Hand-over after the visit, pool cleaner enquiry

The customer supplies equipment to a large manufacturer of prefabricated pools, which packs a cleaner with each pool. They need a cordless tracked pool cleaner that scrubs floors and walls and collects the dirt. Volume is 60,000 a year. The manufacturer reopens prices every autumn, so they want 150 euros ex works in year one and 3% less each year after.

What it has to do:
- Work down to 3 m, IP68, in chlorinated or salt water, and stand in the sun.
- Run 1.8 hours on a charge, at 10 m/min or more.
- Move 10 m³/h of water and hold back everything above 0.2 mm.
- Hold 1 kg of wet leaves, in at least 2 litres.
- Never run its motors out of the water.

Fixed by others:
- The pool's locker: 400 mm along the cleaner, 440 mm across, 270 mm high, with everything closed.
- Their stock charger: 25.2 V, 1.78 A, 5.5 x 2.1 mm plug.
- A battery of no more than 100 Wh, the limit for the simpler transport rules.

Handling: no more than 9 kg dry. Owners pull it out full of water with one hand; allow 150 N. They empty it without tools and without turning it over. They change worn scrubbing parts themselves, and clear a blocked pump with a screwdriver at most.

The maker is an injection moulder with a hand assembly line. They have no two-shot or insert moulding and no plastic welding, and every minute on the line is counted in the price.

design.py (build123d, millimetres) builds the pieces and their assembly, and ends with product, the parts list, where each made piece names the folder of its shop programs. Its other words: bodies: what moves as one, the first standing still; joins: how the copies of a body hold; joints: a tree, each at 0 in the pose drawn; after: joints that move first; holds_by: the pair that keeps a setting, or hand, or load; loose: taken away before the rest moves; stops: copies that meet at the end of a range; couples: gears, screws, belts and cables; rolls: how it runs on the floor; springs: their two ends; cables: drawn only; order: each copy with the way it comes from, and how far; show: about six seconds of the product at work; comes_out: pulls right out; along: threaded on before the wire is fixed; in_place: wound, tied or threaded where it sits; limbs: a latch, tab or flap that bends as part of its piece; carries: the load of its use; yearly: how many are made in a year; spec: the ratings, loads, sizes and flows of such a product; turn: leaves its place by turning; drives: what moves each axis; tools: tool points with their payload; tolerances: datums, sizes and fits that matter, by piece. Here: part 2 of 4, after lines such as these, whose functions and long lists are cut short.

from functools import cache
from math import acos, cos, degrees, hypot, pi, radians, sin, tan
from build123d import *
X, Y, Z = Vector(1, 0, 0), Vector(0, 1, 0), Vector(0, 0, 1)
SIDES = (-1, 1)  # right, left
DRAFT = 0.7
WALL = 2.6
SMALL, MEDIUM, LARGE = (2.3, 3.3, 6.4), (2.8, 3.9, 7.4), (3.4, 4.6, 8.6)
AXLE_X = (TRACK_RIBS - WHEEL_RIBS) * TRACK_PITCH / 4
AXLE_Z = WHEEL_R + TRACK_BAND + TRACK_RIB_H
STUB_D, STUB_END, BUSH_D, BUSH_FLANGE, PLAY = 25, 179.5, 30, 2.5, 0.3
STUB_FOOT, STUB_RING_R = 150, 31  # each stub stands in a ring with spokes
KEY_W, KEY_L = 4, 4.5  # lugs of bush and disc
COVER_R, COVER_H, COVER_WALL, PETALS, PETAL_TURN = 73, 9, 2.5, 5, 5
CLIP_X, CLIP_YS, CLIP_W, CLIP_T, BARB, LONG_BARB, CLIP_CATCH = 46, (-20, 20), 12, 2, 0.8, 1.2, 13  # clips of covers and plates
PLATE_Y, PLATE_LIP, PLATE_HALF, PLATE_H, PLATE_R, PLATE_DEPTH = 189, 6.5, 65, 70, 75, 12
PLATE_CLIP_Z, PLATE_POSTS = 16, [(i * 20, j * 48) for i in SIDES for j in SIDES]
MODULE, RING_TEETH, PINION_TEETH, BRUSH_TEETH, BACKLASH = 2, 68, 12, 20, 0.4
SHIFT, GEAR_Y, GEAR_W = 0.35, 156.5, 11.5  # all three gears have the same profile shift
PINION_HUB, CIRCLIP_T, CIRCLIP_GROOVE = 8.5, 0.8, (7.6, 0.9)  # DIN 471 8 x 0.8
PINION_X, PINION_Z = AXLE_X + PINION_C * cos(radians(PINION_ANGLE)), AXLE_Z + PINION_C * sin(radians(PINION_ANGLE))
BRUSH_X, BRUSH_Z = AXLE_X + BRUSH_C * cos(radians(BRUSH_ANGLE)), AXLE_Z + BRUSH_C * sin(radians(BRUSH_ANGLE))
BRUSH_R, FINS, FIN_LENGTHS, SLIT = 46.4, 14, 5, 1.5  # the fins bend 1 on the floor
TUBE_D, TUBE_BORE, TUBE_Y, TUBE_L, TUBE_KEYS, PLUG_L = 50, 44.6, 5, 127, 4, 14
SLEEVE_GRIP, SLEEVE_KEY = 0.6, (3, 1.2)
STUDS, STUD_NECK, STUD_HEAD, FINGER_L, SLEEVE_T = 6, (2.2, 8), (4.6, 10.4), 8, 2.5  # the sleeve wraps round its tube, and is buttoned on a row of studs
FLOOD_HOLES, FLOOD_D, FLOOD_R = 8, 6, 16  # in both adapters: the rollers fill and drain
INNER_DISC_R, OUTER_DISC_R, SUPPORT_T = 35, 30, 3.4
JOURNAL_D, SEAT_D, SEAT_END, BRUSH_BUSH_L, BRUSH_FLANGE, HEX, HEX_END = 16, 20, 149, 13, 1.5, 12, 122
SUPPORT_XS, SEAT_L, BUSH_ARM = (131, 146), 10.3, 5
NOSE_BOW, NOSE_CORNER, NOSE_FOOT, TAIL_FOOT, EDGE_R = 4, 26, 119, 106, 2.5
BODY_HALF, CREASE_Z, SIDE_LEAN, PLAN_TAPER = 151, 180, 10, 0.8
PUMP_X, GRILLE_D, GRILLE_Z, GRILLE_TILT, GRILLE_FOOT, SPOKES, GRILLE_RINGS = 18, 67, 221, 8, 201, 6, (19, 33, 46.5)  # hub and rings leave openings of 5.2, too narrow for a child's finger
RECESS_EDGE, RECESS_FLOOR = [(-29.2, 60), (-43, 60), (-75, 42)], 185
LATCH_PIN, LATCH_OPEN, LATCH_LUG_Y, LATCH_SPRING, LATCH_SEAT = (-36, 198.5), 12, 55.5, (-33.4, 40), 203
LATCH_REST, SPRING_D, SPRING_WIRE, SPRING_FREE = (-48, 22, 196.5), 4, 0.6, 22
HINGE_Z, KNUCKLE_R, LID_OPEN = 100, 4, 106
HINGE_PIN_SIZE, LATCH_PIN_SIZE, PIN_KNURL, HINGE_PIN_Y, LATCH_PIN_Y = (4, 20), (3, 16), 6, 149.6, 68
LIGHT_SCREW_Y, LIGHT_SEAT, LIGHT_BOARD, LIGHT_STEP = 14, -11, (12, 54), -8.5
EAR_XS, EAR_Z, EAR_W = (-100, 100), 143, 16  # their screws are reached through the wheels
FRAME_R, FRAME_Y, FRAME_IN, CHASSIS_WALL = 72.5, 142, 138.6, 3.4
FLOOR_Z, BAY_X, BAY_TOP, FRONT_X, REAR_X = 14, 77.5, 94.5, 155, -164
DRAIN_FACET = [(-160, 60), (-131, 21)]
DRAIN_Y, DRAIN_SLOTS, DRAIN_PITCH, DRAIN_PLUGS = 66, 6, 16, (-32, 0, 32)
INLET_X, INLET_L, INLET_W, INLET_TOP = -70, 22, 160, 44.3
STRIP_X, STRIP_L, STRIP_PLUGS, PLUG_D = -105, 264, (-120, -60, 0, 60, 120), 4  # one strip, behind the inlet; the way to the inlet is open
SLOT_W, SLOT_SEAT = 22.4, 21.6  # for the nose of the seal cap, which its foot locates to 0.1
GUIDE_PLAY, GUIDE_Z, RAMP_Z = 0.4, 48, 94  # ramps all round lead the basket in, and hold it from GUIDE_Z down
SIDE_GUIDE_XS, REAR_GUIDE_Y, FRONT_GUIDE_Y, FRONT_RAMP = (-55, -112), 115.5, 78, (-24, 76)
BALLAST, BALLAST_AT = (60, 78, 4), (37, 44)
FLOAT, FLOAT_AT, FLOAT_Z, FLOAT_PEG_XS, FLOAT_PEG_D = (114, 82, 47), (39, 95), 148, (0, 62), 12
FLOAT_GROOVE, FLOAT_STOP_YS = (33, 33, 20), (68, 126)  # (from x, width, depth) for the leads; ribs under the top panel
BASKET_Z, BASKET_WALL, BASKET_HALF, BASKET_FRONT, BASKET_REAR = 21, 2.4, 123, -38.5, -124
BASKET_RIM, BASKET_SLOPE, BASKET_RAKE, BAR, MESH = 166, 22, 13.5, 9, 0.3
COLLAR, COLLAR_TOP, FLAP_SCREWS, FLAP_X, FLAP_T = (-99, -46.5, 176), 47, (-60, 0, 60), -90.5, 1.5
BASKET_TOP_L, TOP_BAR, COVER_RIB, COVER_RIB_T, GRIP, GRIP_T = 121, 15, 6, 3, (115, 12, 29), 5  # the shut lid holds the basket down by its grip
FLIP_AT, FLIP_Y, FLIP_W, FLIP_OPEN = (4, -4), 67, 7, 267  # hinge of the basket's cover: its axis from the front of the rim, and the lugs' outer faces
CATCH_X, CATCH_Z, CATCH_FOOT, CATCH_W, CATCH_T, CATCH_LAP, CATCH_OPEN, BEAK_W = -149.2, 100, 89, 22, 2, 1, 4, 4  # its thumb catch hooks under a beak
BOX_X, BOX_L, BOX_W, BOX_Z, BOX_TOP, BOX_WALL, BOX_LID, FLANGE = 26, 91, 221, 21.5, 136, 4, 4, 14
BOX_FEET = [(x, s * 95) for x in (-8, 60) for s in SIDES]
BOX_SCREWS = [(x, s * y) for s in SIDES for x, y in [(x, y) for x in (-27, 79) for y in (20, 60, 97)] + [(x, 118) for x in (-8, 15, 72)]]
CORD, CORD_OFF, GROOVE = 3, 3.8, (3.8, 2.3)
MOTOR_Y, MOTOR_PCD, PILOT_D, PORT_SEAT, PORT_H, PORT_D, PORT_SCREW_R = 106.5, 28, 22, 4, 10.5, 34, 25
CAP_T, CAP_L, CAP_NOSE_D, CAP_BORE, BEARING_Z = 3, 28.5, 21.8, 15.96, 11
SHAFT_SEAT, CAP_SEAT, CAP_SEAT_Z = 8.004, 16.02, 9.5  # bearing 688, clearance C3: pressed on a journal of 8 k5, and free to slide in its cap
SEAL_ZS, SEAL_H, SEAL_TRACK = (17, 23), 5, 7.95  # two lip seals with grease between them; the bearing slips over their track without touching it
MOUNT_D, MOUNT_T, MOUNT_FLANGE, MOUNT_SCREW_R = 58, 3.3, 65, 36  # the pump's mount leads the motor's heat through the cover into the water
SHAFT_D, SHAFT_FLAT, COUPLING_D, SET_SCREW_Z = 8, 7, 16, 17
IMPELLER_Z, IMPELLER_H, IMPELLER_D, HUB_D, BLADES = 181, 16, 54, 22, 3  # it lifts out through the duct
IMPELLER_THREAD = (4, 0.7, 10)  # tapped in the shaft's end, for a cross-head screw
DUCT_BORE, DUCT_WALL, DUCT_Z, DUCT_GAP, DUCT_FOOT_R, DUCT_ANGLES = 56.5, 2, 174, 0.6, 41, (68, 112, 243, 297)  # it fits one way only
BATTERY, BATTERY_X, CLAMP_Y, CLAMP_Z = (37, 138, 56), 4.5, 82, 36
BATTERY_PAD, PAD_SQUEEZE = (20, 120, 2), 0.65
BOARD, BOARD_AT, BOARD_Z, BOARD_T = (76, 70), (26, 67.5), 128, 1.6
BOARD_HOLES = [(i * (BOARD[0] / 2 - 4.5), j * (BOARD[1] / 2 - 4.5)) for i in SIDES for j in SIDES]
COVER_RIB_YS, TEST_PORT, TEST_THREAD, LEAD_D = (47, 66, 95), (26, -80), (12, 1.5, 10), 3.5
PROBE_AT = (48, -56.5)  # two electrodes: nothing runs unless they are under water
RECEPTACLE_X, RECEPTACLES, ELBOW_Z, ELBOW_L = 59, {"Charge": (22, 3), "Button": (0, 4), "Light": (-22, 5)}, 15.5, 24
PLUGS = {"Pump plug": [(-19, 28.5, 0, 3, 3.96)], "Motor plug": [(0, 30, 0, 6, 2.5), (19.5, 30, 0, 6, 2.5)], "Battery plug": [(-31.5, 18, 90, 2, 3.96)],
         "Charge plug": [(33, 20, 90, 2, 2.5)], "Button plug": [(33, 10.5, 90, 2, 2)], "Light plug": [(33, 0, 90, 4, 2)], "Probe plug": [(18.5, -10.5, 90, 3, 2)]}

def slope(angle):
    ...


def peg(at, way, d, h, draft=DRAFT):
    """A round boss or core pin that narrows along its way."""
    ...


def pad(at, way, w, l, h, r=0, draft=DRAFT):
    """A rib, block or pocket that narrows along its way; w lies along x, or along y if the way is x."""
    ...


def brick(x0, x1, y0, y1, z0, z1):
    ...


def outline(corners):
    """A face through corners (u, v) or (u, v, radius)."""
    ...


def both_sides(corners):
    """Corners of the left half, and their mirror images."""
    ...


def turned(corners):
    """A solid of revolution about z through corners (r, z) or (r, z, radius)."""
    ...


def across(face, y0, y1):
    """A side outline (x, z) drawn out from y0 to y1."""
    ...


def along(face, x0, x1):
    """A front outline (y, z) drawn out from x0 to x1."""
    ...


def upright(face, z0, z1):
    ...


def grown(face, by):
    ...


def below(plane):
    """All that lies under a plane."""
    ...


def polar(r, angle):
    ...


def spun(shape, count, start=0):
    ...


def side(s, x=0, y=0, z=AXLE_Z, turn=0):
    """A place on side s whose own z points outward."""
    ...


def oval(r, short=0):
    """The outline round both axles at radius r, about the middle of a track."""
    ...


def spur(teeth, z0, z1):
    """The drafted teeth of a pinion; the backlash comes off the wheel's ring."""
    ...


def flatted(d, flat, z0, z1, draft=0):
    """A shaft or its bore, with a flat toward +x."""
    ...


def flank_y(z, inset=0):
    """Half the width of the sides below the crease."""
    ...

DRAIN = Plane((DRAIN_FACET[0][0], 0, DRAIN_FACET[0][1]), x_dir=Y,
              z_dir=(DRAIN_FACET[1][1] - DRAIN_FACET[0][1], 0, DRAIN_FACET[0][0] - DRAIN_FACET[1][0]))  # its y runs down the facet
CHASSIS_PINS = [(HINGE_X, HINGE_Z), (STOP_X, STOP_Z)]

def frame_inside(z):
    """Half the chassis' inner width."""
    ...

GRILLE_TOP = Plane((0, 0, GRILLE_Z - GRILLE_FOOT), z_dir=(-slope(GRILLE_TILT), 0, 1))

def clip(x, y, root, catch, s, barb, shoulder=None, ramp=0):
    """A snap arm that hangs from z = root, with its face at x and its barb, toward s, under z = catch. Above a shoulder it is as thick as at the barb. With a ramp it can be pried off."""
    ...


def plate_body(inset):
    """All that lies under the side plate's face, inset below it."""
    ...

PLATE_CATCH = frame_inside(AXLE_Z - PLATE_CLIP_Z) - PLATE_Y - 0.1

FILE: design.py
def make_side_plate():
    wall = FRAME_Y - PLATE_Y
    with BuildPart() as part:
        add(plate_body(0))
        add(plate_body(COVER_WALL), mode=Mode.SUBTRACT)
        add([peg((x, y, -1), -Z, 14, -wall - 1, 0.55) for x, y in PLATE_POSTS])  # posts that stand on the chassis, and clips that pass through it
        add([peg((x, y, wall), Z, 10, -wall - COVER_WALL, 0.55) for x, y in PLATE_POSTS], mode=Mode.SUBTRACT)
        add(pad((0, 0, -1), -Z, 2.2, 2 * PLATE_CLIP_Z - 1, 33, 0, 0.55))
        add([Rot(0, 0, 90) * clip(s * PLATE_CLIP_Z, 0, -1, PLATE_CATCH, s, LONG_BARB, -PLATE_DEPTH - 1) for s in SIDES])
    return part.part


def make_pinion():
    with BuildPart() as part:
        add(spur(PINION_TEETH, 0, GEAR_W))
        add(flatted(SEAL_TRACK + 0.28, SHAFT_FLAT + 0.14, 0, GEAR_W, 0.55), mode=Mode.SUBTRACT)
        add(turned([(0, GEAR_W), (7.6, GEAR_W), (7.45, 3), (6.15, 3), (6.05, PINION_HUB), (0, PINION_HUB)]), mode=Mode.SUBTRACT)  # cored out, with room for the circlip
    return part.part


def make_gear_plate():
    """Closes the slot over a drive shaft; its origin is on the shaft, at the chassis' outer face."""
    half, top, t = SLOT_W / 2 - 0.2, AXLE_Z + FRAME_R - PINION_Z, FRAME_Y - frame_inside(PINION_Z)
    with BuildPart() as part:
        add(pad((0, top / 2 + 2, -2.8), Z, 2 * half, top - 4, 2.8))
        add(peg((0, 0, -5), Z, SLOT_W, 10, 0), mode=Mode.SUBTRACT)
        add(pad((0, top - 1.6, 0), Z, 2 * half + 7, 3, BODY_HALF - FRAME_Y))  # goes on with the chassis' rim, under the shell
        for s in SIDES:  # tabs on both faces of the wall
            add([brick(s * (half - 3), s * (half + 3), y, y + 10, 0, 2.2) for y in (16, 66)])
            add([brick(s * (half - 3), s * (half + 3), y, y + 10, -t - 2.2, -t - 0.25) + brick(s * (half - 3), s * half, y, y + 10, -t - 1, -2.8) for y in (30, 52)])
    return part.part


# ---- Brush: z runs along its axis ----

def sleeve_keys(z0, z1):
    """The two ribs by which the tube drives the sleeve."""
    w, h = SLEEVE_KEY
    return spun(pad((TUBE_D / 2 - 1, 0, (z0 + z1) / 2), X, w, z1 - z0, h + 1, 0, 0), 2)


STUD_PITCH = (TUBE_L - 2) / STUDS


def stud_necks(z0):
    """One for each finger of a sleeve that begins at z0."""
    return [pad((0, TUBE_D / 2 - 1, z0 + (k + 0.5) * STUD_PITCH), Y, *STUD_NECK, SLEEVE_T + 1, 1, 0) for k in range(STUDS)]


def make_brush_sleeve():
    r, length, half = TUBE_D / 2, TUBE_L - 2, FINGER_L / 2
    step = (length + SLIT) / FIN_LENGTHS
    seam = [brick((-1) ** k * half - 0.4, (-1) ** k * half + 0.4, r - 3, r + 4, k * STUD_PITCH, (k + 1) * STUD_PITCH) for k in range(STUDS)]
    seam += [brick(-half - 0.4, half + 0.4, r - 3, r + 4, k * STUD_PITCH - 0.4, k * STUD_PITCH + 0.4) for k in range(1, STUDS)]
    with BuildPart() as part:
        add(peg((0, 0, 0), Z, TUBE_D + 2 * SLEEVE_T, length, 0))
        add(spun(upright(outline([(r + 1, -1.3), (BRUSH_R, -0.7), (BRUSH_R, 0.7), (r + 1, 1.3)]), 0, length), FINS))
        add([turned([(r + 6, k * step - SLIT), (BRUSH_R + 1, k * step - SLIT), (BRUSH_R + 1, k * step), (r + 6, k * step)]) for k in range(1, FIN_LENGTHS)], mode=Mode.SUBTRACT)
        add([peg((0, 0, 0), Z, TUBE_D - SLEEVE_GRIP, length, 0), *sleeve_keys(0, length)], mode=Mode.SUBTRACT)  # stretched round its tube
        add([*seam, *stud_necks(0)], mode=Mode.SUBTRACT)  # its two ends interlace, with a buttonhole in each finger
    return part.part


def make_brush_tube():
    r, mid = TUBE_BORE / 2, TUBE_L / 2
    with BuildPart() as part:
        add(turned([(r, 0), (TUBE_D / 2 - 0.6, 0), (TUBE_D / 2, 0.6), (TUBE_D / 2, TUBE_L - 0.6), (TUBE_D / 2 - 0.6, TUBE_L), (r, TUBE_L), (r - mid * slope(1), mid)]))
        for way in (Z, -Z):
            add(spun(pad((r - 0.8, 0, mid), way, 4.6, 3, mid - 2, 0, 0.55), TUBE_KEYS))
        add([*sleeve_keys(2, TUBE_L - 2), *stud_necks(1)])
        add([pad((0, TUBE_D / 2 + SLEEVE_T, neck.center().Z), Y, *STUD_HEAD, 1.5, 2.2, 30) for neck in stud_necks(1)])
    return part.part


def brush_plug():
    """The part of an adapter that enters the tube, along +z, with slots for its keys."""
    r = TUBE_BORE / 2 - 0.15
    with BuildPart() as part:
        add(turned([(r - 2.6, 0), (r, 0), (r - 0.25, PLUG_L - 0.8), (r - 0.9, PLUG_L), (r - 2.4, PLUG_L)]))
        add(spun(pad((r - 1, 0, 1), Z, 8, 2.3, PLUG_L, 0, -DRAFT), TUBE_KEYS), mode=Mode.SUBTRACT)
    return part.part


def bush_seat():
    """The hole for a brush bush."""
    r = SEAT_D / 2 + 0.08
    return turned([(0, -3), (r + 0.4, -3), (r + 0.4, 0), (r, 0.4), (r - 0.14, SEAT_L + 3), (0, SEAT_L + 3)])


def bush_lugs():
    """They stand in the notches of a bush's flange, and keep it from turning."""
    return spun(pad((SEAT_D / 2 + 1.2, 0, 0), -Z, 2.4, BUSH_ARM - 0.4, 1.1, 0, 0), 2)


def flood_holes():
    return spun(peg((FLOOD_R, 0, -3), Z, FLOOD_D, 3, 0), FLOOD_HOLES, 180 / FLOOD_HOLES)


def make_inner_adapter():
    """Its origin is at the tube's end."""
    flange = SUPPORT_T / 2 + PLAY + BRUSH_FLANGE - TUBE_Y
    with BuildPart() as part:
        add(peg((0, 0, -2.6), Z, 2 * INNER_DISC_R, 2.6, 0))
        add(flood_holes(), mode=Mode.SUBTRACT)
        add([brush_plug(), peg((0, 0, 0), Z, SEAT_D + 5, SEAT_L + flange)])
        add([Pos(0, 0, flange) * cut for cut in (bush_seat(), peg((0, 0, 0), -Z, SEAT_D + 4.4, 3, 0).cut(*bush_lugs()))], mode=Mode.SUBTRACT)
    return part.part


def make_outer_adapter():
    """Its origin is at the tube's end, and its z points into the tube."""
    end = TUBE_Y + TUBE_L
    nose, floor = end - (SEAT_END - BRUSH_BUSH_L - PLAY), end - HEX_END
    with BuildPart() as part:
        add(peg((0, 0, -2.6), Z, 2 * OUTER_DISC_R, 2.6, 0))
        add(flood_holes(), mode=Mode.SUBTRACT)
        add([brush_plug(), peg((0, 0, 0), Z, 18.4, floor + 2.4), peg((0, 0, -2.6), -Z, 19, -nose - 2.6, 0), peg((0, 0, floor), Z, MEDIUM[2], 14)])
        with BuildSketch(Plane.XY.offset(nose)):
            RegularPolygon(HEX / 2 + 0.15, 6, major_radius=False)
        extrude(amount=floor - nose, taper=DRAFT, mode=Mode.SUBTRACT)
        add(peg((0, 0, floor), Z, MEDIUM[0] + 0.1, 15, 0.6), mode=Mode.SUBTRACT)
    return part.part


def make_brush_gear():
    """Gear, journal and hexagon in one; its origin is at the teeth's inner end."""
    shoulder, neck, tip = SEAT_END + BRUSH_FLANGE + PLAY - GEAR_Y, SEAT_END - BRUSH_BUSH_L - PLAY - GEAR_Y, HEX_END - GEAR_Y
    with BuildPart() as part:
        add(spur(BRUSH_TEETH, 0, GEAR_W))
        add([peg((0, 0, 0), -Z, SEAT_D + 1, -shoulder, 0), peg((0, 0, shoulder), -Z, JOURNAL_D, shoulder - neck, 0.55)])
        with BuildSketch(Plane.XY.offset(neck)):
            RegularPolygon(HEX / 2, 6, major_radius=False)
        extrude(amount=tip - neck, taper=DRAFT)
        add(turned([(0, tip + 2.5), (3.7, tip + 2.5), (3.9, neck + 2.5), (5.2, neck + 4), (5.4, -0.5), (8, 2.8), (15.2, 2.8), (15.4, GEAR_W), (0, GEAR_W)]), mode=Mode.SUBTRACT)
        add(peg((0, 0, tip - 1), Z, MEDIUM[1], 5, 0), mode=Mode.SUBTRACT)
    return part.part


def bush_slits():
    return [pad((s * SEAT_D / 2, k * (BUSH_ARM / 2 + 0.7), 2), Z, 8, 1.5, BRUSH_BUSH_L, 0, -DRAFT) for s in SIDES for k in SIDES]


def make_brush_bush():
    """Two barbed arms snap behind its seat; the journal then keeps them out."""
    r, bore, catch, arm = SEAT_D / 2, (JOURNAL_D + PLAY) / 2, SEAT_L + 0.2, BUSH_ARM / 2
    barbs = turned([(r - 1, catch), (r + 0.5, catch), (r + 0.5, catch + 0.6), (r - 0.7, BRUSH_BUSH_L), (r - 1, BRUSH_BUSH_L)]) & brick(-20, 20, -arm, arm, 0, 20)
    with BuildPart() as part:
        add(turned([(bore + 0.4, -BRUSH_FLANGE), (r + 2, -BRUSH_FLANGE), (r + 2, 0), (r, 0), (r - 0.14, BRUSH_BUSH_L - 1), (r - 0.7, BRUSH_BUSH_L),
                    (bore - 0.14, BRUSH_BUSH_L), (bore, 0.4 - BRUSH_FLANGE)]))
        add(spun(across(outline([(r - 0.65, -2), (15, -2), (15, catch), (r - 0.52, catch)]), -arm, arm), 2), mode=Mode.SUBTRACT)
        add(barbs)
        add(bush_slits(), mode=Mode.SUBTRACT)
    return part.part


def make_brush_support():
    """Its origin is on the brush's axis; x and y are the robot's x and z."""
    top, (x0, x1) = BAY_TOP - BRUSH_Z, (x - BRUSH_X for x in SUPPORT_XS)
    with BuildPart() as part:
        add(upright(outline([(-16, -14, 13), (18, -14, 13), (x1 + 7, top), (x0 - 7, top)]), -SUPPORT_T / 2, SUPPORT_T / 2))
        add([peg((0, 0, 0), Z * s, JOURNAL_D + 0.05, BRUSH_BUSH_L + 3, 0.55) for s in SIDES])
        add([peg((0, 0, 1.2 * s), Z * s, JOURNAL_D - 5, BRUSH_BUSH_L + 3, -DRAFT) for s in SIDES], mode=Mode.SUBTRACT)
        add([peg((x, top, 0), -Y, MEDIUM[2], 12.5, 0) for x in (x0, x1)])
        add([peg((x, top, 0), -Y, MEDIUM[0], 11.2) for x in (x0, x1)], mode=Mode.SUBTRACT)
    return part.part


# ---- Chassis ----

REAR_TOP, FRONT_TOP = HINGE_Z - KNUCKLE_R - 0.3, NOSE_FOOT - 0.1


def tub(inset):
    """The tub's side outline, open at the top."""
    return grown(outline([(REAR_X - 1.5, 200), (REAR_X + 0.6, 68, 12), (*DRAIN_FACET[0], 10), (*DRAIN_FACET[1], 8), (-122, FLOOR_Z, 8), (BAY_X - 1.2, FLOOR_Z, 6),
                          (BAY_X + 1, BAY_TOP, 45), (FRONT_X - 0.5, BAY_TOP, 6), (FRONT_X + 1.5, 200)]), -inset)


def tub_room(inset):
    """The tub's inside, and all above its two ends."""
    with BuildSketch() as sketch:
        add(tub(inset))
        add([outline([(s * 150, z), (s * 300, z), (s * 300, 300), (s * 150, 300)]) for s, z in ((-1, REAR_TOP - CHASSIS_WALL + inset), (1, FRONT_TOP - CHASSIS_WALL + inset))])
        add(outline([(-160, 170), (160, 170), (160, 300), (-160, 300)]))
    return sketch.sketch.face()


def stub():
    """A wheel's stub axle in its stiffening ring, with the slots for the lugs of bush and disc."""
    length, foot = STUB_END - FRAME_Y, STUB_FOOT - FRAME_Y
    with BuildPart() as part:
        add(peg((0, 0, 0), Z, 2 * STUB_RING_R, foot))
        add(peg((0, 0, foot), -Z, 2 * STUB_RING_R - 4.4, foot), mode=Mode.SUBTRACT)
        add([*spun(pad((STUB_RING_R / 2, 0, 0), Z, STUB_RING_R - 2, 2.3, foot), 8), peg((0, 0, 0), Z, STUB_D + 2 * foot * slope(DRAFT), length)])
        add(peg((0, 0, length), -Z, STUB_D - 4.8, length), mode=Mode.SUBTRACT)
        add([peg((0, 0, 0), Z, LARGE[2] + 0.4, length), pad((0, 0, 0), Z, 2.2, STUB_D - 3, length - 3, 0, 0.55)])
        add([*spun(pad((STUB_D / 2, 0, length - 2 * KEY_L), Z, 10, KEY_W + 0.3, 12, 0, -DRAFT), 2), peg((0, 0, length), -Z, LARGE[0], length, 0.55)], mode=Mode.SUBTRACT)
    return part.part


def frame_side():
    """What stands on the outside of the right wall; y is up from the axles."""
    rim, seat = BODY_HALF - FRAME_Y, flank_y(EAR_Z, WALL + 0.2) - FRAME_Y
    brush = (BRUSH_X, BRUSH_Z - AXLE_Z)
    with BuildPart() as part:
        extrude(oval(FRAME_R), rim, taper=1)  # guard beside the track
        extrude(oval(FRAME_R - 2.8), rim, taper=-1, mode=Mode.SUBTRACT)
        add([pad((x, FRAME_R, seat - 0.4), Z, EAR_W + 5, 16, 5, 0, -1) for x in EAR_XS], mode=Mode.SUBTRACT)
        add(pad((PINION_X, FRAME_R, 0), Z, SLOT_W + 7, 16, rim, 0, -1), mode=Mode.SUBTRACT)
        add([Pos(s * AXLE_X, 0) * stub() for s in SIDES])
        add([peg((x, EAR_Z - AXLE_Z, 0), Z, MEDIUM[2], seat) for x in EAR_XS])
        add([peg((x, z - AXLE_Z, 0), Z, 9, HINGE_PIN_Y - FRAME_Y) for x, z in CHASSIS_PINS])
        add([peg((*brush, 0), Z, SEAT_D + 5.8, SEAT_END - FRAME_Y), *[Pos(*brush, SEAT_END - FRAME_Y) * Rot(180, 0, 0) * lug for lug in bush_lugs()]])
        add([peg((x, y, 0), Z, 9.6, 4) - peg((x, y, 4), -Z, 6, 4) for x, y in PLATE_POSTS])  # pilots of the side plate
    return part.part


def drain_slots():
    """Upright slots through the rear facet, to drain and for the plugs of the flaps."""
    spot = lambda u, v: DRAIN.from_local_coords((u, v, -CHASSIS_WALL / 2)) - Z * 13
    slots = [pad(spot(s * DRAIN_Y + (k - (DRAIN_SLOTS - 1) / 2) * DRAIN_PITCH, 27), Z, 11, DRAIN_PITCH - 5, 26, 2) for k in range(DRAIN_SLOTS) for s in SIDES]
    return slots + [pad(spot(s * DRAIN_Y + u, 9), Z, 5.6, PLUG_D + 0.4, 20, 0.8) for u in DRAIN_PLUGS for s in SIDES]


def basket_guides(s):
    """The ribs on side s between which the basket finds its seat."""
    foot, rise = FLOOR_Z + CHASSIS_WALL - 1, lambda z, lean: GUIDE_PLAY + (z - BASKET_Z) * slope(lean)
    thin = lambda x, y, w, l: pad((x, y, foot), Z, w, l, RAMP_Z, 0, 0.55)
    flank = outline([(s * y, z) for y, z in (*[(BASKET_HALF + rise(z, 1), z) for z in (foot, GUIDE_Z)], (FRAME_IN + 0.3, RAMP_Z), (FRAME_IN + 1, RAMP_Z), (FRAME_IN + 1, foot))])
    front = outline([*[(BASKET_FRONT + rise(z, 1), z) for z in (foot, GUIDE_Z)], FRONT_RAMP, (FRONT_RAMP[0] + 1.5, FRONT_RAMP[1]), (FRONT_RAMP[0] + 2.2, foot)])
    rear = outline([*[(BASKET_REAR - rise(z, BASKET_RAKE), z) for z in (foot, GUIDE_Z)], (REAR_X + 2.5, RAMP_Z), (REAR_X, RAMP_Z), (REAR_X, foot)]) & tub(CHASSIS_WALL / 2)
    return [*[along(flank, x - 3, x + 3) & thin(x, 0, 2.8, 300) for x in SIDE_GUIDE_XS],
            *[across(face, s * y - 3, s * y + 3) & thin(0, s * y, 400, w) for face, y, w in ((front, FRONT_GUIDE_Y, 2.6), (rear, REAR_GUIDE_Y, 2.8))]]


def shaft_slot():
    """The side outline of the slot in which a seal cap comes down; it narrows to the cap's nose."""
    half, seat = SLOT_W / 2, SLOT_SEAT / 2
    with BuildSketch() as sketch:
        add(outline([(-half, 110), (-half, 4), (-seat, 1.5), (-seat, -0.3), (seat, -0.3), (seat, 1.5), (half, 4), (half, 110)]))
        with Locations((0, -0.3)):
            Circle(seat)
    return Pos(PINION_X, PINION_Z) * sketch.sketch.face()


def make_chassis():
    floor = FLOOR_Z + CHASSIS_WALL
    inside = along(outline([(s * frame_inside(z), z) for s in SIDES for z in (0, 300)[::s]]), -300, 300)
    bay = along(outline([(s * (FRAME_IN + (60 - z) * slope(0.55)), z) for s in SIDES for z in (0, 300)[::s]]), -300, 300)
    lip = outline(both_sides([(FRONT_X - 2, FRAME_IN + 1), (161.2, FRAME_IN + 1), (164, 122, 30), (166.3, 40)]))
    w, l, t = BALLAST
    with BuildPart() as fittings:
        add([peg((x, y, floor - 1), Z, 14.2, BOX_Z - floor + 1) for x, y in BOX_FEET])
        add(pad((INLET_X, 0, floor - 1), Z, INLET_L + 5.6, INLET_W + 5.6, INLET_TOP - floor + 1, 7))  # inlet throat, with a lead-in for the basket's collar
        chamfer(fittings.edges().group_by(Axis.Z)[-1], 1.4)
        for s in SIDES:
            pocket = (BALLAST_AT[0], s * BALLAST_AT[1], floor - 1)
            add(pad(pocket, Z, w + 4.6, l + 4.6, t, 6) - pad(pocket, Z, w + 0.6, l + 0.6, t, 4, -DRAFT))
            add(pad((-80, s * 100, floor - 1), Z, 76, 2, BASKET_Z - floor + 1))  # the basket stands on these, between the guides
            add(basket_guides(s))
            add([pad((x, s * (frame_inside(z) + 1), z), Z, 8, 4.6, EAR_Z + 5 - z, 0, 0.55) for x, z in zip(EAR_XS, (floor - 1, BAY_TOP + 2))])  # over the tips of the shell's screws
        add(upright(lip, FRONT_TOP - CHASSIS_WALL, FRONT_TOP))  # under the nose
        add(peg((0, 0, FLOOR_Z + 1), -Z, 5, FLOOR_Z + 1 - AXLE_Z + FRAME_R, -2))  # root of the sprue
        right = side(-1, 0, FRAME_Y) * frame_side()
        add([right, right.mirror(Plane.XZ)])
    holes = [peg((x, y, FLOOR_Z), Z, 9.4, BOX_Z - FLOOR_Z - 3) + peg((x, y, FLOOR_Z), Z, LARGE[1], 10, 0) for x, y in BOX_FEET]
    holes += [pad((INLET_X, 0, FLOOR_Z - 1), Z, INLET_L + 0.8, INLET_W + 0.8, 35, 4.6)]
    holes += [peg((STRIP_X, y, FLOOR_Z - 1), Z, PLUG_D, 5, 0) for y in STRIP_PLUGS]
    holes += drain_slots()
    holes += [peg((x, 0, BAY_TOP - 1), Z, MEDIUM[1], 6, 0) for x in SUPPORT_XS]
    for s in SIDES:
        holes += [peg((x, s * BODY_HALF, EAR_Z), Y * -s, MEDIUM[0], 14) for x in EAR_XS]
        holes += [*[peg((x, s * (BODY_HALF + 1), z), Y * -s, HINGE_PIN_SIZE[0] - 0.03, 15, 0) for x, z in CHASSIS_PINS], side(s, BRUSH_X, SEAT_END, BRUSH_Z) * Rot(180, 0, 0) * bush_seat()]
        holes += [across(shaft_slot(), s * (FRAME_Y - 5), s * FRAME_Y)]
        holes += [brick(-CLIP_W / 2, CLIP_W / 2, s * (FRAME_Y - 5), s * FRAME_Y, AXLE_Z + k * (PLATE_CLIP_Z + 0.15), AXLE_Z + k * (PLATE_CLIP_Z - 4)) for k in SIDES]
    with BuildPart() as part:
        add(across(Pos(0, AXLE_Z) * oval(FRAME_R), -FRAME_Y, FRAME_Y))
        add(across(tub_room(CHASSIS_WALL), -FRAME_Y, FRAME_Y) & inside, mode=Mode.SUBTRACT)
        add(bay - across(tub_room(0), -FRAME_Y, FRAME_Y), mode=Mode.SUBTRACT)  # brush bay, and round the tub
        add(fittings.part)
        add(holes, mode=Mode.SUBTRACT)
    return part.part


def pull_plug(x, y, way):
    """A rubber plug that is pulled through the chassis, from z = 0."""
    r, t = PLUG_D / 2, CHASSIS_WALL
    return Pos(x, y) * Rot(90 - 90 * way, 0, 0) * turned([(0, -0.5), (r, -0.5), (r, t), (r + 0.8, t), (r + 0.8, t + 0.6), (1.2, t + 3), (0, t + 3)])


def make_suction_strip():
    with BuildPart() as part:
        add([pad((2, 0, 0), -Z, 13, STRIP_L, 2.2, 2, 0), pad((6, 0, -1), -Z, 1.7, STRIP_L - 4, FLOOR_Z - 3.5, 0, 2)])
        add([brick(0, 10, y - SLIT / 2, y + SLIT / 2, -FLOOR_Z, -4) for y in (STRIP_L * k / 6 for k in range(-2, 3))], mode=Mode.SUBTRACT)
        add([pull_plug(0, y, 1) for y in STRIP_PLUGS])
    return part.part


def make_drain_flap():
    with BuildPart() as part:
        add(pad((0, 25, 0), Z, DRAIN_SLOTS * DRAIN_PITCH + 4, 42, FLAP_T, 4, 0))
        add([pull_plug(u, 9, -1) for u in DRAIN_PLUGS])
    return part.part


def make_ballast():
    with BuildPart() as part:
        with BuildSketch():
            RectangleRounded(*BALLAST[:2], 4)
        extrude(amount=BALLAST[2])
    return part.part


def make_float():
    (w, l, h), (start, wide, deep) = FLOAT, FLOAT_GROOVE
    with BuildPart() as part:
        add(pad((0, 0, 0), Z, w, l, h, 8, 1.5))
        add(pad((start - FLOAT_AT[0] + w / 2, 0, h - deep), Z, w, wide, deep + 1, 6, -1.5), mode=Mode.SUBTRACT)
        add([peg((x - FLOAT_AT[0], 0, 0), Z, FLOAT_PEG_D + 0.8, 17, 1) for x in FLOAT_PEG_XS], mode=Mode.SUBTRACT)
    return part.part


# ---- Basket ----

BASKET_FACES = {  # each wall's outer face, with its z outward
    "front": Plane((BASKET_FRONT, 0, BASKET_Z), x_dir=Y, z_dir=(1, 0, -slope(1))),
    "rear": Plane((BASKET_REAR, 0, BASKET_Z), x_dir=-Y, z_dir=(-1, 0, -slope(BASKET_RAKE))),
    "right": Plane((0, -BASKET_HALF, BASKET_Z), x_dir=X, z_dir=(0, -1, -slope(1))),
    "left": Plane((0, BASKET_HALF, BASKET_Z), x_dir=X, z_dir=(0, 1, -slope(1)))}
BASKET_TOP = Plane((BASKET_FRONT + (BASKET_RIM - BASKET_Z) * slope(1), 0, BASKET_RIM), x_dir=(1, 0, slope(BASKET_SLOPE)), z_dir=(-slope(BASKET_SLOPE), 0, 1))


def basket_side(inset, top):
    """The side outline (x, height over the floor), inset from the walls and top from the rim."""
    with BuildSketch() as sketch:
        add(grown(outline([(BASKET_REAR, 0), (BASKET_FRONT, 0), (BASKET_FRONT + 200 * slope(1), 200), (BASKET_REAR - 200 * slope(BASKET_RAKE), 200)]), -inset))
        rim = BASKET_TOP.offset(-top).origin
        add(outline([(rim.X + u, rim.Z - BASKET_Z + u * slope(BASKET_SLOPE) + v) for u, v in ((-200, 0), (50, 0), (50, 300), (-200, 300))]), mode=Mode.SUBTRACT)
    return sketch.sketch.face()


@cache
def basket_body(inset):
    with BuildPart() as part:
        add(across(Pos(0, BASKET_Z) * basket_side(inset, -5 * bool(inset)), -200, 200))
        add(along(outline([(s * (BASKET_HALF - inset + h * slope(1)), BASKET_Z + h) for s in SIDES for h in (-1, 200)[::s]]), -200, 0), mode=Mode.INTERSECT)
        fillet([e for e in part.edges() if abs(e.tangent_at().Z) > 0.9], 5 - inset)
    return part.part


def panes(half, columns):
    """(from, to) of the windows in a row that is 2 x half wide."""
    step = (2 * half + BAR - 3) / columns
    return [(-half + k * step, -half + (k + 1) * step - BAR + 3) for k in range(columns)]


FLIP_AXIS = BASKET_TOP.from_local_coords((FLIP_AT[0], 0, FLIP_AT[1]))
CATCH_ROOT = BASKET_RIM + (CATCH_X - BASKET_TOP.origin.X) * slope(BASKET_SLOPE)


def make_basket():
    x0, x1, width = COLLAR
    windows = [brick(x, x + 45 * s, y0, y1, z0, z1) for y0, y1 in panes(BASKET_HALF - BAR - 1, 4)
               for x, s, rows in ((BASKET_FRONT - 5, 1, ((32, 90), (96, 154))), (BASKET_REAR + 5, -1, ((32, 68), (74, 108)))) for z0, z1 in rows]
    sides = Pos(0, BASKET_Z) * basket_side(BAR + 1, TOP_BAR) - [outline([(-94, 0), (-88, 0), (-88, 200), (-94, 200)]), outline([(-200, 76), (0, 76), (0, 82), (-200, 82)])]
    windows += [across(face, s * (BASKET_HALF - 4), s * (BASKET_HALF + 5)) for face in sides.faces() for s in SIDES]
    lugs = [pad((FLIP_AXIS.X - 1.5, s * (FLIP_Y - FLIP_W / 2), FLIP_AXIS.Z + 3.5), -Z, 10, FLIP_W, 7) & below(BASKET_TOP) for s in SIDES]
    wall, tip = lambda z: BASKET_REAR - (z - BASKET_Z) * slope(BASKET_RAKE) + 1, CATCH_X - CATCH_LAP
    beak = across(outline([(wall(CATCH_Z), CATCH_Z), (tip, CATCH_Z), (tip, CATCH_Z + 1), (wall(CATCH_Z + 12), CATCH_Z + 12)]), -BEAK_W, BEAK_W)
    with BuildPart() as part:
        add([basket_body(0), *lugs, beak & pad((wall(CATCH_Z), 0, CATCH_Z), -X, BEAK_W, 40, 12)])
        add([basket_body(BASKET_WALL), *[peg((FLIP_AXIS.X, s * FLIP_Y, FLIP_AXIS.Z), Y * -s, LATCH_PIN_SIZE[0] - 0.03, FLIP_W, 0) for s in SIDES]], mode=Mode.SUBTRACT)
        add(windows, mode=Mode.SUBTRACT)
        add(pad(((x0 + x1) / 2, 0, BASKET_Z + 1), Z, x1 - x0, width, COLLAR_TOP - BASKET_Z - 1, 7))  # collar over the inlet throat
        add(pad(((x0 + x1) / 2, 0, BASKET_Z), Z, x1 - x0 - 2 * BASKET_WALL, width - 2 * BASKET_WALL, COLLAR_TOP - BASKET_Z - BASKET_WALL, 4.6), mode=Mode.SUBTRACT)
        add([peg((FLAP_X, y, COLLAR_TOP - 1), -Z, SMALL[2], 8) for y in FLAP_SCREWS])
        add([pad((INLET_X, 0, COLLAR_TOP - 4), Z, INLET_L, INLET_W, 5, 4, 0), *[peg((FLAP_X, y, COLLAR_TOP), -Z, SMALL[0], 10, 0) for y in FLAP_SCREWS]], mode=Mode.SUBTRACT)
    return part.part


def thumb_catch(x0, x1, grow=0):
    """A strip that hangs plumb from the cover's rear edge, from x0 to x1; in the cover's coordinates."""
    return BASKET_TOP.to_local_coords(brick(x0, x1, -CATCH_W / 2 - grow, CATCH_W / 2 + grow, CATCH_FOOT - grow, CATCH_ROOT + 2))


CATCH_WINDOW = [(CATCH_X - CATCH_T, CATCH_Z + 11), (CATCH_X - CATCH_T, CATCH_Z - 0.2), (CATCH_X, CATCH_Z - 0.2), (CATCH_X, CATCH_Z + 9.5)]  # for the basket's beak


def cover_knuckle():
    """The side outline of a knuckle of the basket's cover."""
    (x, z), r = FLIP_AT, 3.5
    return outline([(-2, 0), (x - r, 0), (x - r + 0.1, z - r, 2), (x + r - 0.1, z - r, 2), (x + r, z + 2.5), (2, WALL), (-2, WALL)])

def make_basket_cover():
    length, width, high = GRIP
    mid, half, knuckle_y = -BASKET_TOP_L / 2, BASKET_HALF + 1.5, FLIP_Y - 1.5 * FLIP_W - 0.3
    axis = lambda y: (FLIP_AT[0], y, FLIP_AT[1])
    rib = outline([(BAR - BASKET_TOP_L - 2, 1), (-1, 1), (-1, WALL), (mid / 2, WALL + COVER_RIB), (BAR - BASKET_TOP_L - 1, WALL + COVER_RIB)])
    root = BASKET_TOP.to_local_coords(Vector(CATCH_X, 0, CATCH_ROOT)).X
    loop = thumb_catch(CATCH_X - CATCH_T, CATCH_X) - BASKET_TOP.to_local_coords(across(outline(CATCH_WINDOW), -BEAK_W, BEAK_W))
    with BuildPart() as part:
        add(pad((mid, 0, 0), Z, BASKET_TOP_L, 2 * half, WALL, 5, 0))
        add([brick(x0, x1, y0, y1, -1, 5) for x0, x1 in ((-BASKET_TOP_L + BAR + 2, mid - 11), (mid + 11, -BAR - 2)) for y0, y1 in panes(BASKET_HALF - BAR - 2, 4)], mode=Mode.SUBTRACT)
        add([across(rib, s * knuckle_y - 2, s * knuckle_y + 2) & pad((mid, s * knuckle_y, 0), Z, 2 * BASKET_TOP_L, COVER_RIB_T, 10) for s in SIDES])  # ribs take the load from the grip to hinge and catch
        add(pad((BAR - BASKET_TOP_L, 0, WALL - 0.5), Z, COVER_RIB_T, 2 * knuckle_y, COVER_RIB + 0.5))
        add(pad((mid, 0, WALL - 0.5), Z, width, length, high, 0, 3))  # grip: a bridge over a window
        add(pad((mid, 0, -1), Z, width + 4, length - 2 * GRIP_T, high + 0.5 + WALL - GRIP_T, 0, 3), mode=Mode.SUBTRACT)
        add([across(cover_knuckle(), s * knuckle_y - FLIP_W, s * knuckle_y + FLIP_W) & pad((0, s * knuckle_y, WALL), -Z, 40, FLIP_W, 12) for s in SIDES])
        add([peg(axis(s * FLIP_Y), Y * -s, LATCH_PIN_SIZE[0] + 0.25, LATCH_PIN_SIZE[1], 0) for s in SIDES], mode=Mode.SUBTRACT)
        add([loop, brick(root - 0.5, 1 - BASKET_TOP_L, -CATCH_W / 2, CATCH_W / 2, 0, WALL)])
    return part.part


def mesh(face):
    with BuildPart() as part:
        extrude(face, MESH, dir=-Z)
    return part.part


def mesh_panel(y0, y1):
    return mesh(outline([(s * (BASKET_HALF - 6), y, 2) for s in SIDES for y in (y0, y1)[::s]]))


def make_front_mesh():
    return mesh_panel(6, 138)


def make_rear_mesh():
    return mesh_panel(6, 95)


def make_side_mesh():
    return mesh(basket_side(6, 6))


def make_top_mesh():
    return mesh(outline(both_sides([(x, BASKET_HALF - 6, 2) for x in (-BASKET_TOP_L + 7, -7)])))


def flap_sheet(x0, x1, t):
    """A sheet with the holes of the flap's screws at x = 0."""
    with BuildPart() as part:
        with BuildSketch():
            with Locations(((x0 + x1) / 2, 0)):
                RectangleRounded(x1 - x0, INLET_W + 8, 3)
            with Locations([(0, y) for y in FLAP_SCREWS]):
                Circle(SMALL[1] / 2, mode=Mode.SUBTRACT)
        extrude(amount=t)
    return part.part


def make_inlet_flap():
    return flap_sheet(-6, INLET_X + INLET_L / 2 + 4 - FLAP_X, FLAP_T)


def make_flap_strip():
    return flap_sheet(-5, 5, 1)


# ---- Sealed unit ----

PORT_TOP = PORT_SEAT + PORT_H
PORT_SCREWS = [polar(PORT_SCREW_R, 45 + 90 * k) for k in range(4)]
MOTOR_SCREWS = [polar(MOTOR_PCD / 2, 45 + 90 * k) for k in range(4)]
MOUNT_SCREWS = [polar(MOUNT_SCREW_R, 45 + 90 * k) for k in range(4)]
MOUNT_SEAT, MOUNT_GATE_X = PORT_TOP - MOUNT_T, MOUNT_FLANGE / 2 - 0.3
MOUNT_THREAD, MOUNT_DRILL, MOUNT_DRAFT = (3, 0.5, 7), (2.5, 9), 1.5


def o_ring_seat(r, top):
    """(r, z) of the rebate for an O-ring of 2 cord round a spigot of radius r."""
    return [(r + 0.2, top - 2.9), (r + 1.6, top - 2.9), (r + 1.6, top - 0.5), (r + 2, top)]


def port_bore(foot, draft=0):
    """What a port holds, from the motor's face at z = 0: the motor's pilot and screws, and a cap's spigot with its O-ring 34 x 2."""
    pilot = PILOT_D / 2 + 0.05
    bore = turned([(0, -1), (pilot, -1), (pilot + (PORT_SEAT + 1) * slope(draft), PORT_SEAT), (foot, PORT_SEAT), *o_ring_seat(PORT_D / 2, PORT_TOP), (0, PORT_TOP)])
    return bore.fuse(*[peg((x, y, -1), Z, 3.3, PORT_SEAT + 2, -draft) for x, y in MOTOR_SCREWS])


def port():
    """The collar round a drive shaft, and what is cored out of it."""
    collar = peg((0, 0, 2), Z, PORT_D + 8, PORT_TOP - 2).fuse(*[peg((x, y, 2), Z, SMALL[2] + 0.4, PORT_TOP - 2) for x, y in PORT_SCREWS],
                                                             *spun(pad((PORT_SCREW_R - 3.5, 0, 2), Z, 5, 2.4, PORT_TOP - 2), 4, 45))
    return collar, [port_bore(PORT_D / 2 + 0.1), *[peg((x, y, PORT_TOP), -Z, SMALL[0], 11) for x, y in PORT_SCREWS]]


def box_plan(grow):
    """The inside of the box at its rim, grown by grow."""
    grow += (BOX_TOP - BOX_Z) * slope(DRAFT) - BOX_WALL
    return outline(both_sides([(s * (BOX_L / 2 + grow), BOX_W / 2 + grow, min(9 + grow, 12)) for s in SIDES])).moved(Pos(BOX_X, 0))


def box_body(inset):
    with BuildPart() as part:
        add(pad((BOX_X, 0, BOX_Z + inset), Z, BOX_L - 2 * inset, BOX_W - 2 * inset, BOX_TOP - BOX_Z, 9 - inset, -DRAFT) if inset else
            pad((BOX_X, 0, BOX_Z), Z, BOX_L, BOX_W, BOX_TOP - BOX_Z - 1, 9, -DRAFT))
        fillet(part.edges().group_by(Axis.Z)[0], 4.5 - inset)
    return part.part


def motor_place(s):
    return side(s, PINION_X, MOTOR_Y, PINION_Z)


def make_box():
    floor, under = BOX_Z + BOX_WALL, BOX_TOP - BOX_LID
    collar, bores = port()
    outside = [peg((x, y, under + 1), -Z, MEDIUM[2], 9.5) for x, y in BOX_SCREWS] + [motor_place(s) * collar for s in SIDES]
    for x, y in (p for p in BOX_SCREWS if abs(p[1]) < 100):  # ribs down the long walls
        s = 1 if x > BOX_X else -1
        wall = BOX_X + s * (BOX_L / 2 - 1)
        outside += [across(outline([(wall, 34), (wall + s * 1.5, 34), (x - s * 2, under + 1), (wall, under + 1)]), y - 3, y + 3) & pad((x, y, 30), Z, 40, 0.5, 110, 0, -0.55)]
    inside = [peg((x, y, floor - 1), Z, LARGE[2], 14) for x, y in BOX_FEET] + [peg((BATTERY_X, s * CLAMP_Y, floor - 1), Z, MEDIUM[2], CLAMP_Z - floor + 1) for s in SIDES]
    inside += [pad((BATTERY_X, s * (BATTERY[1] / 2 + 1.4), floor - 1), Z, 30, 2.2, 9) for s in SIDES]  # cradle of the battery
    inside += [pad((BATTERY_X + s * (BATTERY[0] / 2 + 1.3), y, floor - 1), Z, 2.2, 24, 9) for s in SIDES for y in (-40, 40)]
    inside += [brick(PINION_X + u - 3.5, PINION_X + u + 3.5, s * MOTOR_Y, s * (MOTOR_Y + 2.5), floor - 1, PINION_Z + 16) for s in SIDES for u in (-10.5, 10.5)]  # seats of the gearboxes
    holes = [motor_place(s) * bore for s in SIDES for bore in bores] + [peg((x, y, BOX_TOP), -Z, MEDIUM[0], 10.3) for x, y in BOX_SCREWS]
    holes += [peg((x, y, BOX_Z), Z, LARGE[0], 14) for x, y in BOX_FEET] + [peg((BATTERY_X, s * CLAMP_Y, CLAMP_Z), -Z, MEDIUM[0], 11.5) for s in SIDES]
    holes += [upright(box_plan(CORD_OFF + GROOVE[0] / 2) - box_plan(CORD_OFF - GROOVE[0] / 2), BOX_TOP - GROOVE[1], BOX_TOP)]
    with BuildPart() as part:
        add([box_body(0), upright(box_plan(FLANGE), under, BOX_TOP)])
        add(outside)
        add(box_body(BOX_WALL), mode=Mode.SUBTRACT)
        add(inside)
        add(holes, mode=Mode.SUBTRACT)
    return part.part


DUCT_FEET, DUCT_FOOT_Z = [(PUMP_X + x, y) for x, y in (polar(DUCT_FOOT_R, a) for a in DUCT_ANGLES)], BOX_TOP + BOX_LID + 11
BOARD_PLACE = Pos(*BOARD_AT, BOARD_Z) * Rot(180, 0, 0)  # its parts hang down
BOARD_SCREWS = [(BOARD_AT[0] + x, BOARD_AT[1] - y) for x, y in BOARD_HOLES]


def make_box_cover():
    """Its origin is on the pump's axis, at its underside."""
    r = MOUNT_D / 2
    collar = [peg((0, 0, 2), Z, MOUNT_D + 8.4, MOUNT_SEAT - 2), *[peg((x, y, 2), Z, SMALL[2] + 0.8, MOUNT_SEAT - 2) for x, y in MOUNT_SCREWS]]
    bores = [turned([(0, 0), (r + 0.1, 0), *o_ring_seat(r, MOUNT_SEAT), (0, MOUNT_SEAT)]), *[peg((x, y, MOUNT_SEAT), -Z, SMALL[0], 7.4) for x, y in MOUNT_SCREWS]]
    at = lambda x, y, z: (x - PUMP_X, y, z - BOX_TOP)
    top, pegs = BOX_TOP + BOX_LID, [(x, s * FLOAT_AT[1]) for x in FLOAT_PEG_XS for s in SIDES]
    with BuildPart() as part:
        add(upright(Pos(-PUMP_X, 0) * box_plan(FLANGE), 0, BOX_LID))
        chamfer(part.edges().group_by(Axis.Z)[-1], 1.2)
        add([*collar, *[peg(at(x, y, top - 1), Z, MEDIUM[2], DUCT_FOOT_Z - top + 1) for x, y in DUCT_FEET]])
        add([pad(at(BOX_X, y, top - 1), Z, BOX_L - 2, 2.4, FLOAT_Z - top + 1) for y in COVER_RIB_YS for y in (-y, y)])  # ribs against the water's pressure
        add([*[peg(at(x, y, top - 1), Z, FLOAT_PEG_D, 25) for x, y in pegs], peg(at(*TEST_PORT, BOX_TOP + 1), -Z, TEST_THREAD[0] + 6, TEST_THREAD[2] - BOX_LID + 1)])
        add([peg(at(x, y, BOX_TOP + 1), -Z, SMALL[2], BOX_TOP - BOARD_Z + 1) for x, y in BOARD_SCREWS])
        add([pad(at(x, y, BOX_TOP + 1), -Z, 2, 30, 3.5, 0, 0) for x in (BOX_X - 41.6, BOX_X + 41.6) for y in (-60, 60)])  # lips that centre it
        add([*bores, *[peg(at(x, y, top), -Z, MEDIUM[1], BOX_LID, 0) for x, y in BOX_SCREWS], *[peg(at(x, y, top + 24), -Z, FLOAT_PEG_D - 4, 24) for x, y in pegs],
             *[peg(at(RECEPTACLE_X, y, top), -Z, 10.2, BOX_LID, 0) + peg(at(RECEPTACLE_X, y, BOX_TOP), Z, 17.6, BOX_LID - 3, 0) for y, _ in RECEPTACLES.values()],
             peg(at(*PROBE_AT, top), -Z, 10.2, BOX_LID, 0), peg(at(*TEST_PORT, top), -Z, TEST_THREAD[0], TEST_THREAD[2], 0),  # M12 x 1.5
             *[peg(at(x, y, DUCT_FOOT_Z), -Z, MEDIUM[0], 11.6) for x, y in DUCT_FEET], *[peg(at(x, y, BOARD_Z), Z, SMALL[0], 9) for x, y in BOARD_SCREWS]], mode=Mode.SUBTRACT)
    return part.part


def make_pump_mount():
    """A cup in the cover: the motor hangs on its floor, and water runs over its flange and through its moat. Its origin is on the motor's face."""
    r, (d, _, deep), (drill, drilled) = MOUNT_D / 2, MOUNT_THREAD, MOUNT_DRILL
    moat = [(20.6, PORT_TOP), (21.1, PORT_SEAT, 1), (r - 3.5, PORT_SEAT, 1), (r - 3, PORT_TOP)]
    with BuildPart() as part:
        add(turned([(0, 0), (r - 0.8, 0), (r - 0.3, 0.6), (r, MOUNT_SEAT), (MOUNT_FLANGE / 2, MOUNT_SEAT), (MOUNT_FLANGE / 2 - 0.15, PORT_TOP), (0, PORT_TOP)]))
        add(below(Plane((MOUNT_GATE_X, 0, MOUNT_SEAT), z_dir=(1, 0, slope(MOUNT_DRAFT)))), mode=Mode.INTERSECT)  # a land for the gate
        add(spun(pad((MOUNT_SCREW_R - 1.5, 0, MOUNT_SEAT), Z, 11, 8, MOUNT_T, 3, 2.5), 4, 45))
        add(turned(moat).cut(*spun(pad((PORT_SCREW_R - 1, 0, PORT_TOP), -Z, 10, 6, PORT_TOP, 0, -3), 4, 45)), mode=Mode.SUBTRACT)
        add([port_bore(PORT_D / 2 - 0.1, MOUNT_DRAFT), *[peg((x, y, MOUNT_SEAT), Z, SMALL[1], MOUNT_T, -3) for x, y in MOUNT_SCREWS]], mode=Mode.SUBTRACT)
        add([peg((x, y, PORT_TOP), -Z, size, depth, 0) for x, y in PORT_SCREWS for size, depth in ((d, deep), (drill, drilled))], mode=Mode.SUBTRACT)  # M3
    return part.part


def make_box_seal():
    path = (Pos(-BOX_X, 0) * box_plan(CORD_OFF)).outer_wire()
    with BuildPart() as part:
        with BuildSketch(path ^ 0):
            Circle(CORD / 2)
        sweep(path=path)
    return part.part


def make_seal_cap():
    """Two lip seals 8 x 16 x 5 are pressed into its nose; the seat behind them has a lead-in, and slides over the shaft's bearing 688."""
    r, nose, bore, seat = PORT_D / 2, CAP_NOSE_D / 2, CAP_BORE / 2, CAP_SEAT / 2
    with BuildPart() as part:
        add(turned([(r - 2.3, -4.5), (r - 0.6, -4.5), (r, -3), (r, 0), (r + 3.5, 0), (r + 3.5, CAP_T), (nose + 0.8, CAP_T), (nose, CAP_T + 0.8), (nose - 0.3, CAP_L),
                    (bore + 0.5, CAP_L), (bore, CAP_L - 0.7), (bore, SEAL_ZS[0]), (seat, SEAL_ZS[0] - 0.3), (seat, CAP_SEAT_Z), (8.8, CAP_SEAT_Z - 2), (8.9, 0), (r - 2.5, 0)]))
        add(spun(pad((PORT_SCREW_R - 2, 0, 0), Z, 12, 8, CAP_T, 3.5, 0), 4, 45))
        add([peg((x, y, 0), Z, SMALL[1], CAP_T, 0) for x, y in PORT_SCREWS], mode=Mode.SUBTRACT)
    return part.part


SHAFT_START, SHAFT_SOCKET, SHAFT_SHOULDER, SHAFT_FLAT_Z = 5.5, 15.5, PORT_TOP + BEARING_Z, GEAR_Y - MOTOR_Y
SHAFT_END, SHAFT_NECK, COUPLING_END, GROOVE_Z = SHAFT_FLAT_Z + GEAR_W - 0.2, SHAFT_SHOULDER - 1, SET_SCREW_Z + 4, SHAFT_FLAT_Z + PINION_HUB + 0.15
NECK_D, JOURNAL_END = 12, SHAFT_SHOULDER + 5.5


def make_drive_shaft():
    """From the gearbox's face at z = 0: a socket for its shaft, a journal, the seals' track, and a flat and a circlip's groove for the pinion."""
    r, track, big, floor = SHAFT_D / 2, SEAL_TRACK / 2, COUPLING_D / 2, SHAFT_START + SHAFT_SOCKET
    with BuildPart() as part:
        add(turned([(r + 0.01, SHAFT_START), (big, SHAFT_START), (big, COUPLING_END), (NECK_D / 2, COUPLING_END), (NECK_D / 2, SHAFT_NECK), (r + 1, SHAFT_NECK), (r + 1, SHAFT_SHOULDER),
                    (SHAFT_SEAT / 2, SHAFT_SHOULDER), (SHAFT_SEAT / 2, JOURNAL_END), (track, JOURNAL_END + 0.3), (track, SHAFT_END - 1), (track - 0.4, SHAFT_END), (0, SHAFT_END),
                    (0, floor + 0.5 + 3.9 / slope(59)), (3.9, floor + 0.5), (3.9, floor), (r + 0.01, floor)]))
        add(Pos(0, 0, GROOVE_Z) * make_ring(CIRCLIP_GROOVE[0], SHAFT_D + 1, CIRCLIP_GROOVE[1]), mode=Mode.SUBTRACT)
        add(brick(SHAFT_FLAT - r, 9, -9, 9, SHAFT_FLAT_Z, SHAFT_END), mode=Mode.SUBTRACT)
        add(peg((0, 0, SET_SCREW_Z), X, 4, big + 1, 0), mode=Mode.SUBTRACT)  # M4
    return part.part


BLADE_SWEEP, BLADE_T = 72, 2


def blade(low, high, inner, outer):
    """A screw surface of one blade's sweep; low and high give its two faces from the blade's middle."""
    rise = lambda k: 2 + (IMPELLER_H - 4) * k / 6
    return Solid.make_loft([Rot(0, 0, -BLADE_SWEEP * k / 6) * Wire.make_polygon([(inner, 0, low(rise(k))), (outer, 0, low(rise(k))), (outer, 0, high(rise(k))), (inner, 0, high(rise(k)))])
                            for k in range(7)])


def make_impeller():
    r = HUB_D / 2
    with BuildPart() as part:
        add(turned([(0, 0), (r - 0.3, 0), (r - 0.55, IMPELLER_H, 2), (0, IMPELLER_H)]))
        under = blade(lambda z: -1, lambda z: z, r - 2, r + 2) & peg((0, 0, 0), Z, HUB_D, IMPELLER_H, -DRAFT)  # drafted the other way
        add(spun(under + blade(lambda z: z - BLADE_T / 2, lambda z: z + BLADE_T / 2, r - 1.5, IMPELLER_D / 2), BLADES))
        add(turned([(6.2, -1), (8.6, -1), (8.35, IMPELLER_H - 3), (6.45, IMPELLER_H - 3)]), mode=Mode.SUBTRACT)
        add(flatted(SEAL_TRACK + 0.34, SHAFT_FLAT + 0.17, -1, IMPELLER_H - 3, 0.6) + peg((0, 0, 0), Z, IMPELLER_THREAD[0] + 0.5, IMPELLER_H, 0), mode=Mode.SUBTRACT)
    return part.part


def duct_line(out):
    """(r, z) of the duct's bore, from its feet through the bell mouth, moved out by out."""
    r, foot = DUCT_BORE / 2 + out, DUCT_FOOT_Z - DUCT_Z
    return [(r + 5.2, foot), (r + 4.5, 0), (r + 1.6, 4), (r + 0.5, 8), (r, GRILLE_Z + 3 - DUCT_Z)]


DUCT_RIM = Plane((0, 0, GRILLE_Z - DUCT_Z), z_dir=GRILLE_TOP.z_dir).offset(-WALL - DUCT_GAP)  # close under the grille, which lands on it when leant on


def duct_legs():
    return [Rot(0, 0, a) * pad((DUCT_FOOT_R - 3, 0, DUCT_FOOT_Z - DUCT_Z), Z, 26, 11, 25, 0, -DRAFT) for a in DUCT_ANGLES]


def make_duct():
    foot = DUCT_FOOT_Z - DUCT_Z
    with BuildPart() as part:
        add(turned([*duct_line(0), *duct_line(DUCT_WALL)[::-1]]) & below(DUCT_RIM))
        add(peg((0, 0, foot), Z, 100, -foot, 0).cut(*duct_legs()), mode=Mode.SUBTRACT)  # the water comes in between the legs
        add([Rot(0, 0, a) * pad((DUCT_FOOT_R - 1, 0, foot), Z, 11.5, 9, 2.4, 2, 0) for a in DUCT_ANGLES])
        add([peg((*polar(DUCT_FOOT_R, a), foot), Z, MEDIUM[1], 3, 0) for a in DUCT_ANGLES], mode=Mode.SUBTRACT)
    return part.part


PAD_Z = BOX_Z + BOX_WALL + BATTERY[2] - PAD_SQUEEZE


def clamp_line(out):
    """(y, z) of the battery clamp's underside, moved out by out."""
    half, high = BATTERY[1] / 2 + 1.5 + out, PAD_Z + BATTERY_PAD[2] - CLAMP_Z + out
    return [(half + 2, out), (half, high), (-half, high), (-half - 2, out)]


def make_battery_clamp():
    with BuildPart() as part:
        add(along(outline([(CLAMP_Y + 6, 0), (CLAMP_Y + 6, 2.4), *clamp_line(2.4), (-CLAMP_Y - 6, 2.4), (-CLAMP_Y - 6, 0), *clamp_line(0)[::-1]]), -15, 15))
        add(pad((0, 0, 0), Z, 24, 200, 60), mode=Mode.INTERSECT)
        add([peg((0, s * CLAMP_Y, 0), Z, MEDIUM[1], 3, 0) for s in SIDES], mode=Mode.SUBTRACT)
    return part.part


def make_battery_pad():
    with BuildPart() as part:
        with BuildSketch():
            RectangleRounded(*BATTERY_PAD[:2], 3)
        extrude(amount=BATTERY_PAD[2])
    return part.part


def pin_profile(d, length):
    """(r, z) of a headed pin, which hangs from z = 0; it is knurled under its head."""
    r, head, high = d / 2, 0.75 * d, 0.3 * d
    return [(0, -length), (r - 0.3, -length), (r, 0.6 - length), (r, 0), (head, 0), (head, high - 0.3), (head - 0.3, high), (0, high)]


def make_hinge_pin():
    with BuildPart() as part:
        add(turned(pin_profile(*HINGE_PIN_SIZE)))
    return part.part


def make_latch_pin():
    with BuildPart() as part:
        add(turned(pin_profile(*LATCH_PIN_SIZE)))
    return part.part


def make_main_board():
    with BuildPart() as part:
        with BuildSketch():
            Rectangle(*BOARD)
            with Locations(BOARD_HOLES):
                Circle(1.6, mode=Mode.SUBTRACT)
            for x, y, turn, poles, pitch in (*PLUGS["Pump plug"], *PLUGS["Battery plug"]):  # pins of the power plugs
                with Locations(Pos(x, y) * Rot(0, 0, turn)), GridLocations(pitch, 0, poles, 1):
                    Circle(0.85, mode=Mode.SUBTRACT)
        extrude(amount=BOARD_T)
    return part.part


def make_light_board():
    with BuildPart() as part:
        with BuildSketch():
            Rectangle(*LIGHT_BOARD)
        extrude(amount=BOARD_T)
    return part.part


def make_latch_spring():
    with BuildPart() as part:
        with BuildSketch():
            Circle(SPRING_D / 2)
            Circle(SPRING_D / 2 - SPRING_WIRE, mode=Mode.SUBTRACT)
        extrude(amount=LATCH_SEAT - RECESS_FLOOR)
    return part.part



def make_screw(d, length):
    """A pan head screw with a cross recess."""
    head, high, point = {3: (5.6, 2.4, 0.4), 4: (8, 3.1, 0.5)}.get(d, (1.9 * d, 0.83 * d, 0.8 * d))
    with BuildPart() as part:
        add(turned([(0, -length), (d / 2 - min(point, 0.4 * d), -length), (d / 2, point - length), (d / 2, 0), (head / 2, 0), (head / 2, high, 0.45 * high), (0, high)]))
        add(spun(pad((0, 0, high), -Z, d, 0.22 * d, 0.55 * high, 0, 0), 4)[:2], mode=Mode.SUBTRACT)
    return part.part


def hexagon(flats, z0, z1):
    with BuildPart() as part:
        with BuildSketch(Plane.XY.offset(z0)):
            RegularPolygon(flats / 2, 6, major_radius=False)
        extrude(amount=z1 - z0)
    return part.part


def make_ring(bore, outside, high):
    return turned([(bore / 2, 0), (outside / 2, 0), (outside / 2, high), (bore / 2, high)])


def make_nut(d, flats, high):
    return hexagon(flats, 0, high) - peg((0, 0, 0), Z, d, high, 0)


def make_outer_ring():
    return turned([(5.5, 0), (7.7, 0), (8, 0.3), (8, 4.7), (7.7, 5), (5.5, 5)])


def make_circlip():
    r = CIRCLIP_GROOVE[0] / 2
    with BuildPart() as part:
        with BuildSketch():
            with Locations((0, 0.3)):
                Circle(r + 1.2)
            with Locations([(s * 2.1, -r - 1) for s in SIDES]):  # lugs
                Rectangle(2.4, 3.4)
            Circle(r + 3.2, mode=Mode.INTERSECT)
            Circle(r, mode=Mode.SUBTRACT)
            Rectangle(1.8, 10, align=(Align.CENTER, Align.MAX), mode=Mode.SUBTRACT)
            with Locations([(s * 2.1, -5.4) for s in SIDES]):
                Circle(0.6, mode=Mode.SUBTRACT)
        extrude(amount=CIRCLIP_T)
    return part.part


def make_set_screw():
    return turned([(0, 0), (2, 0), (2, -4.5), (1.5, -5), (0, -5)]) - hexagon(2, -1.9, 0)
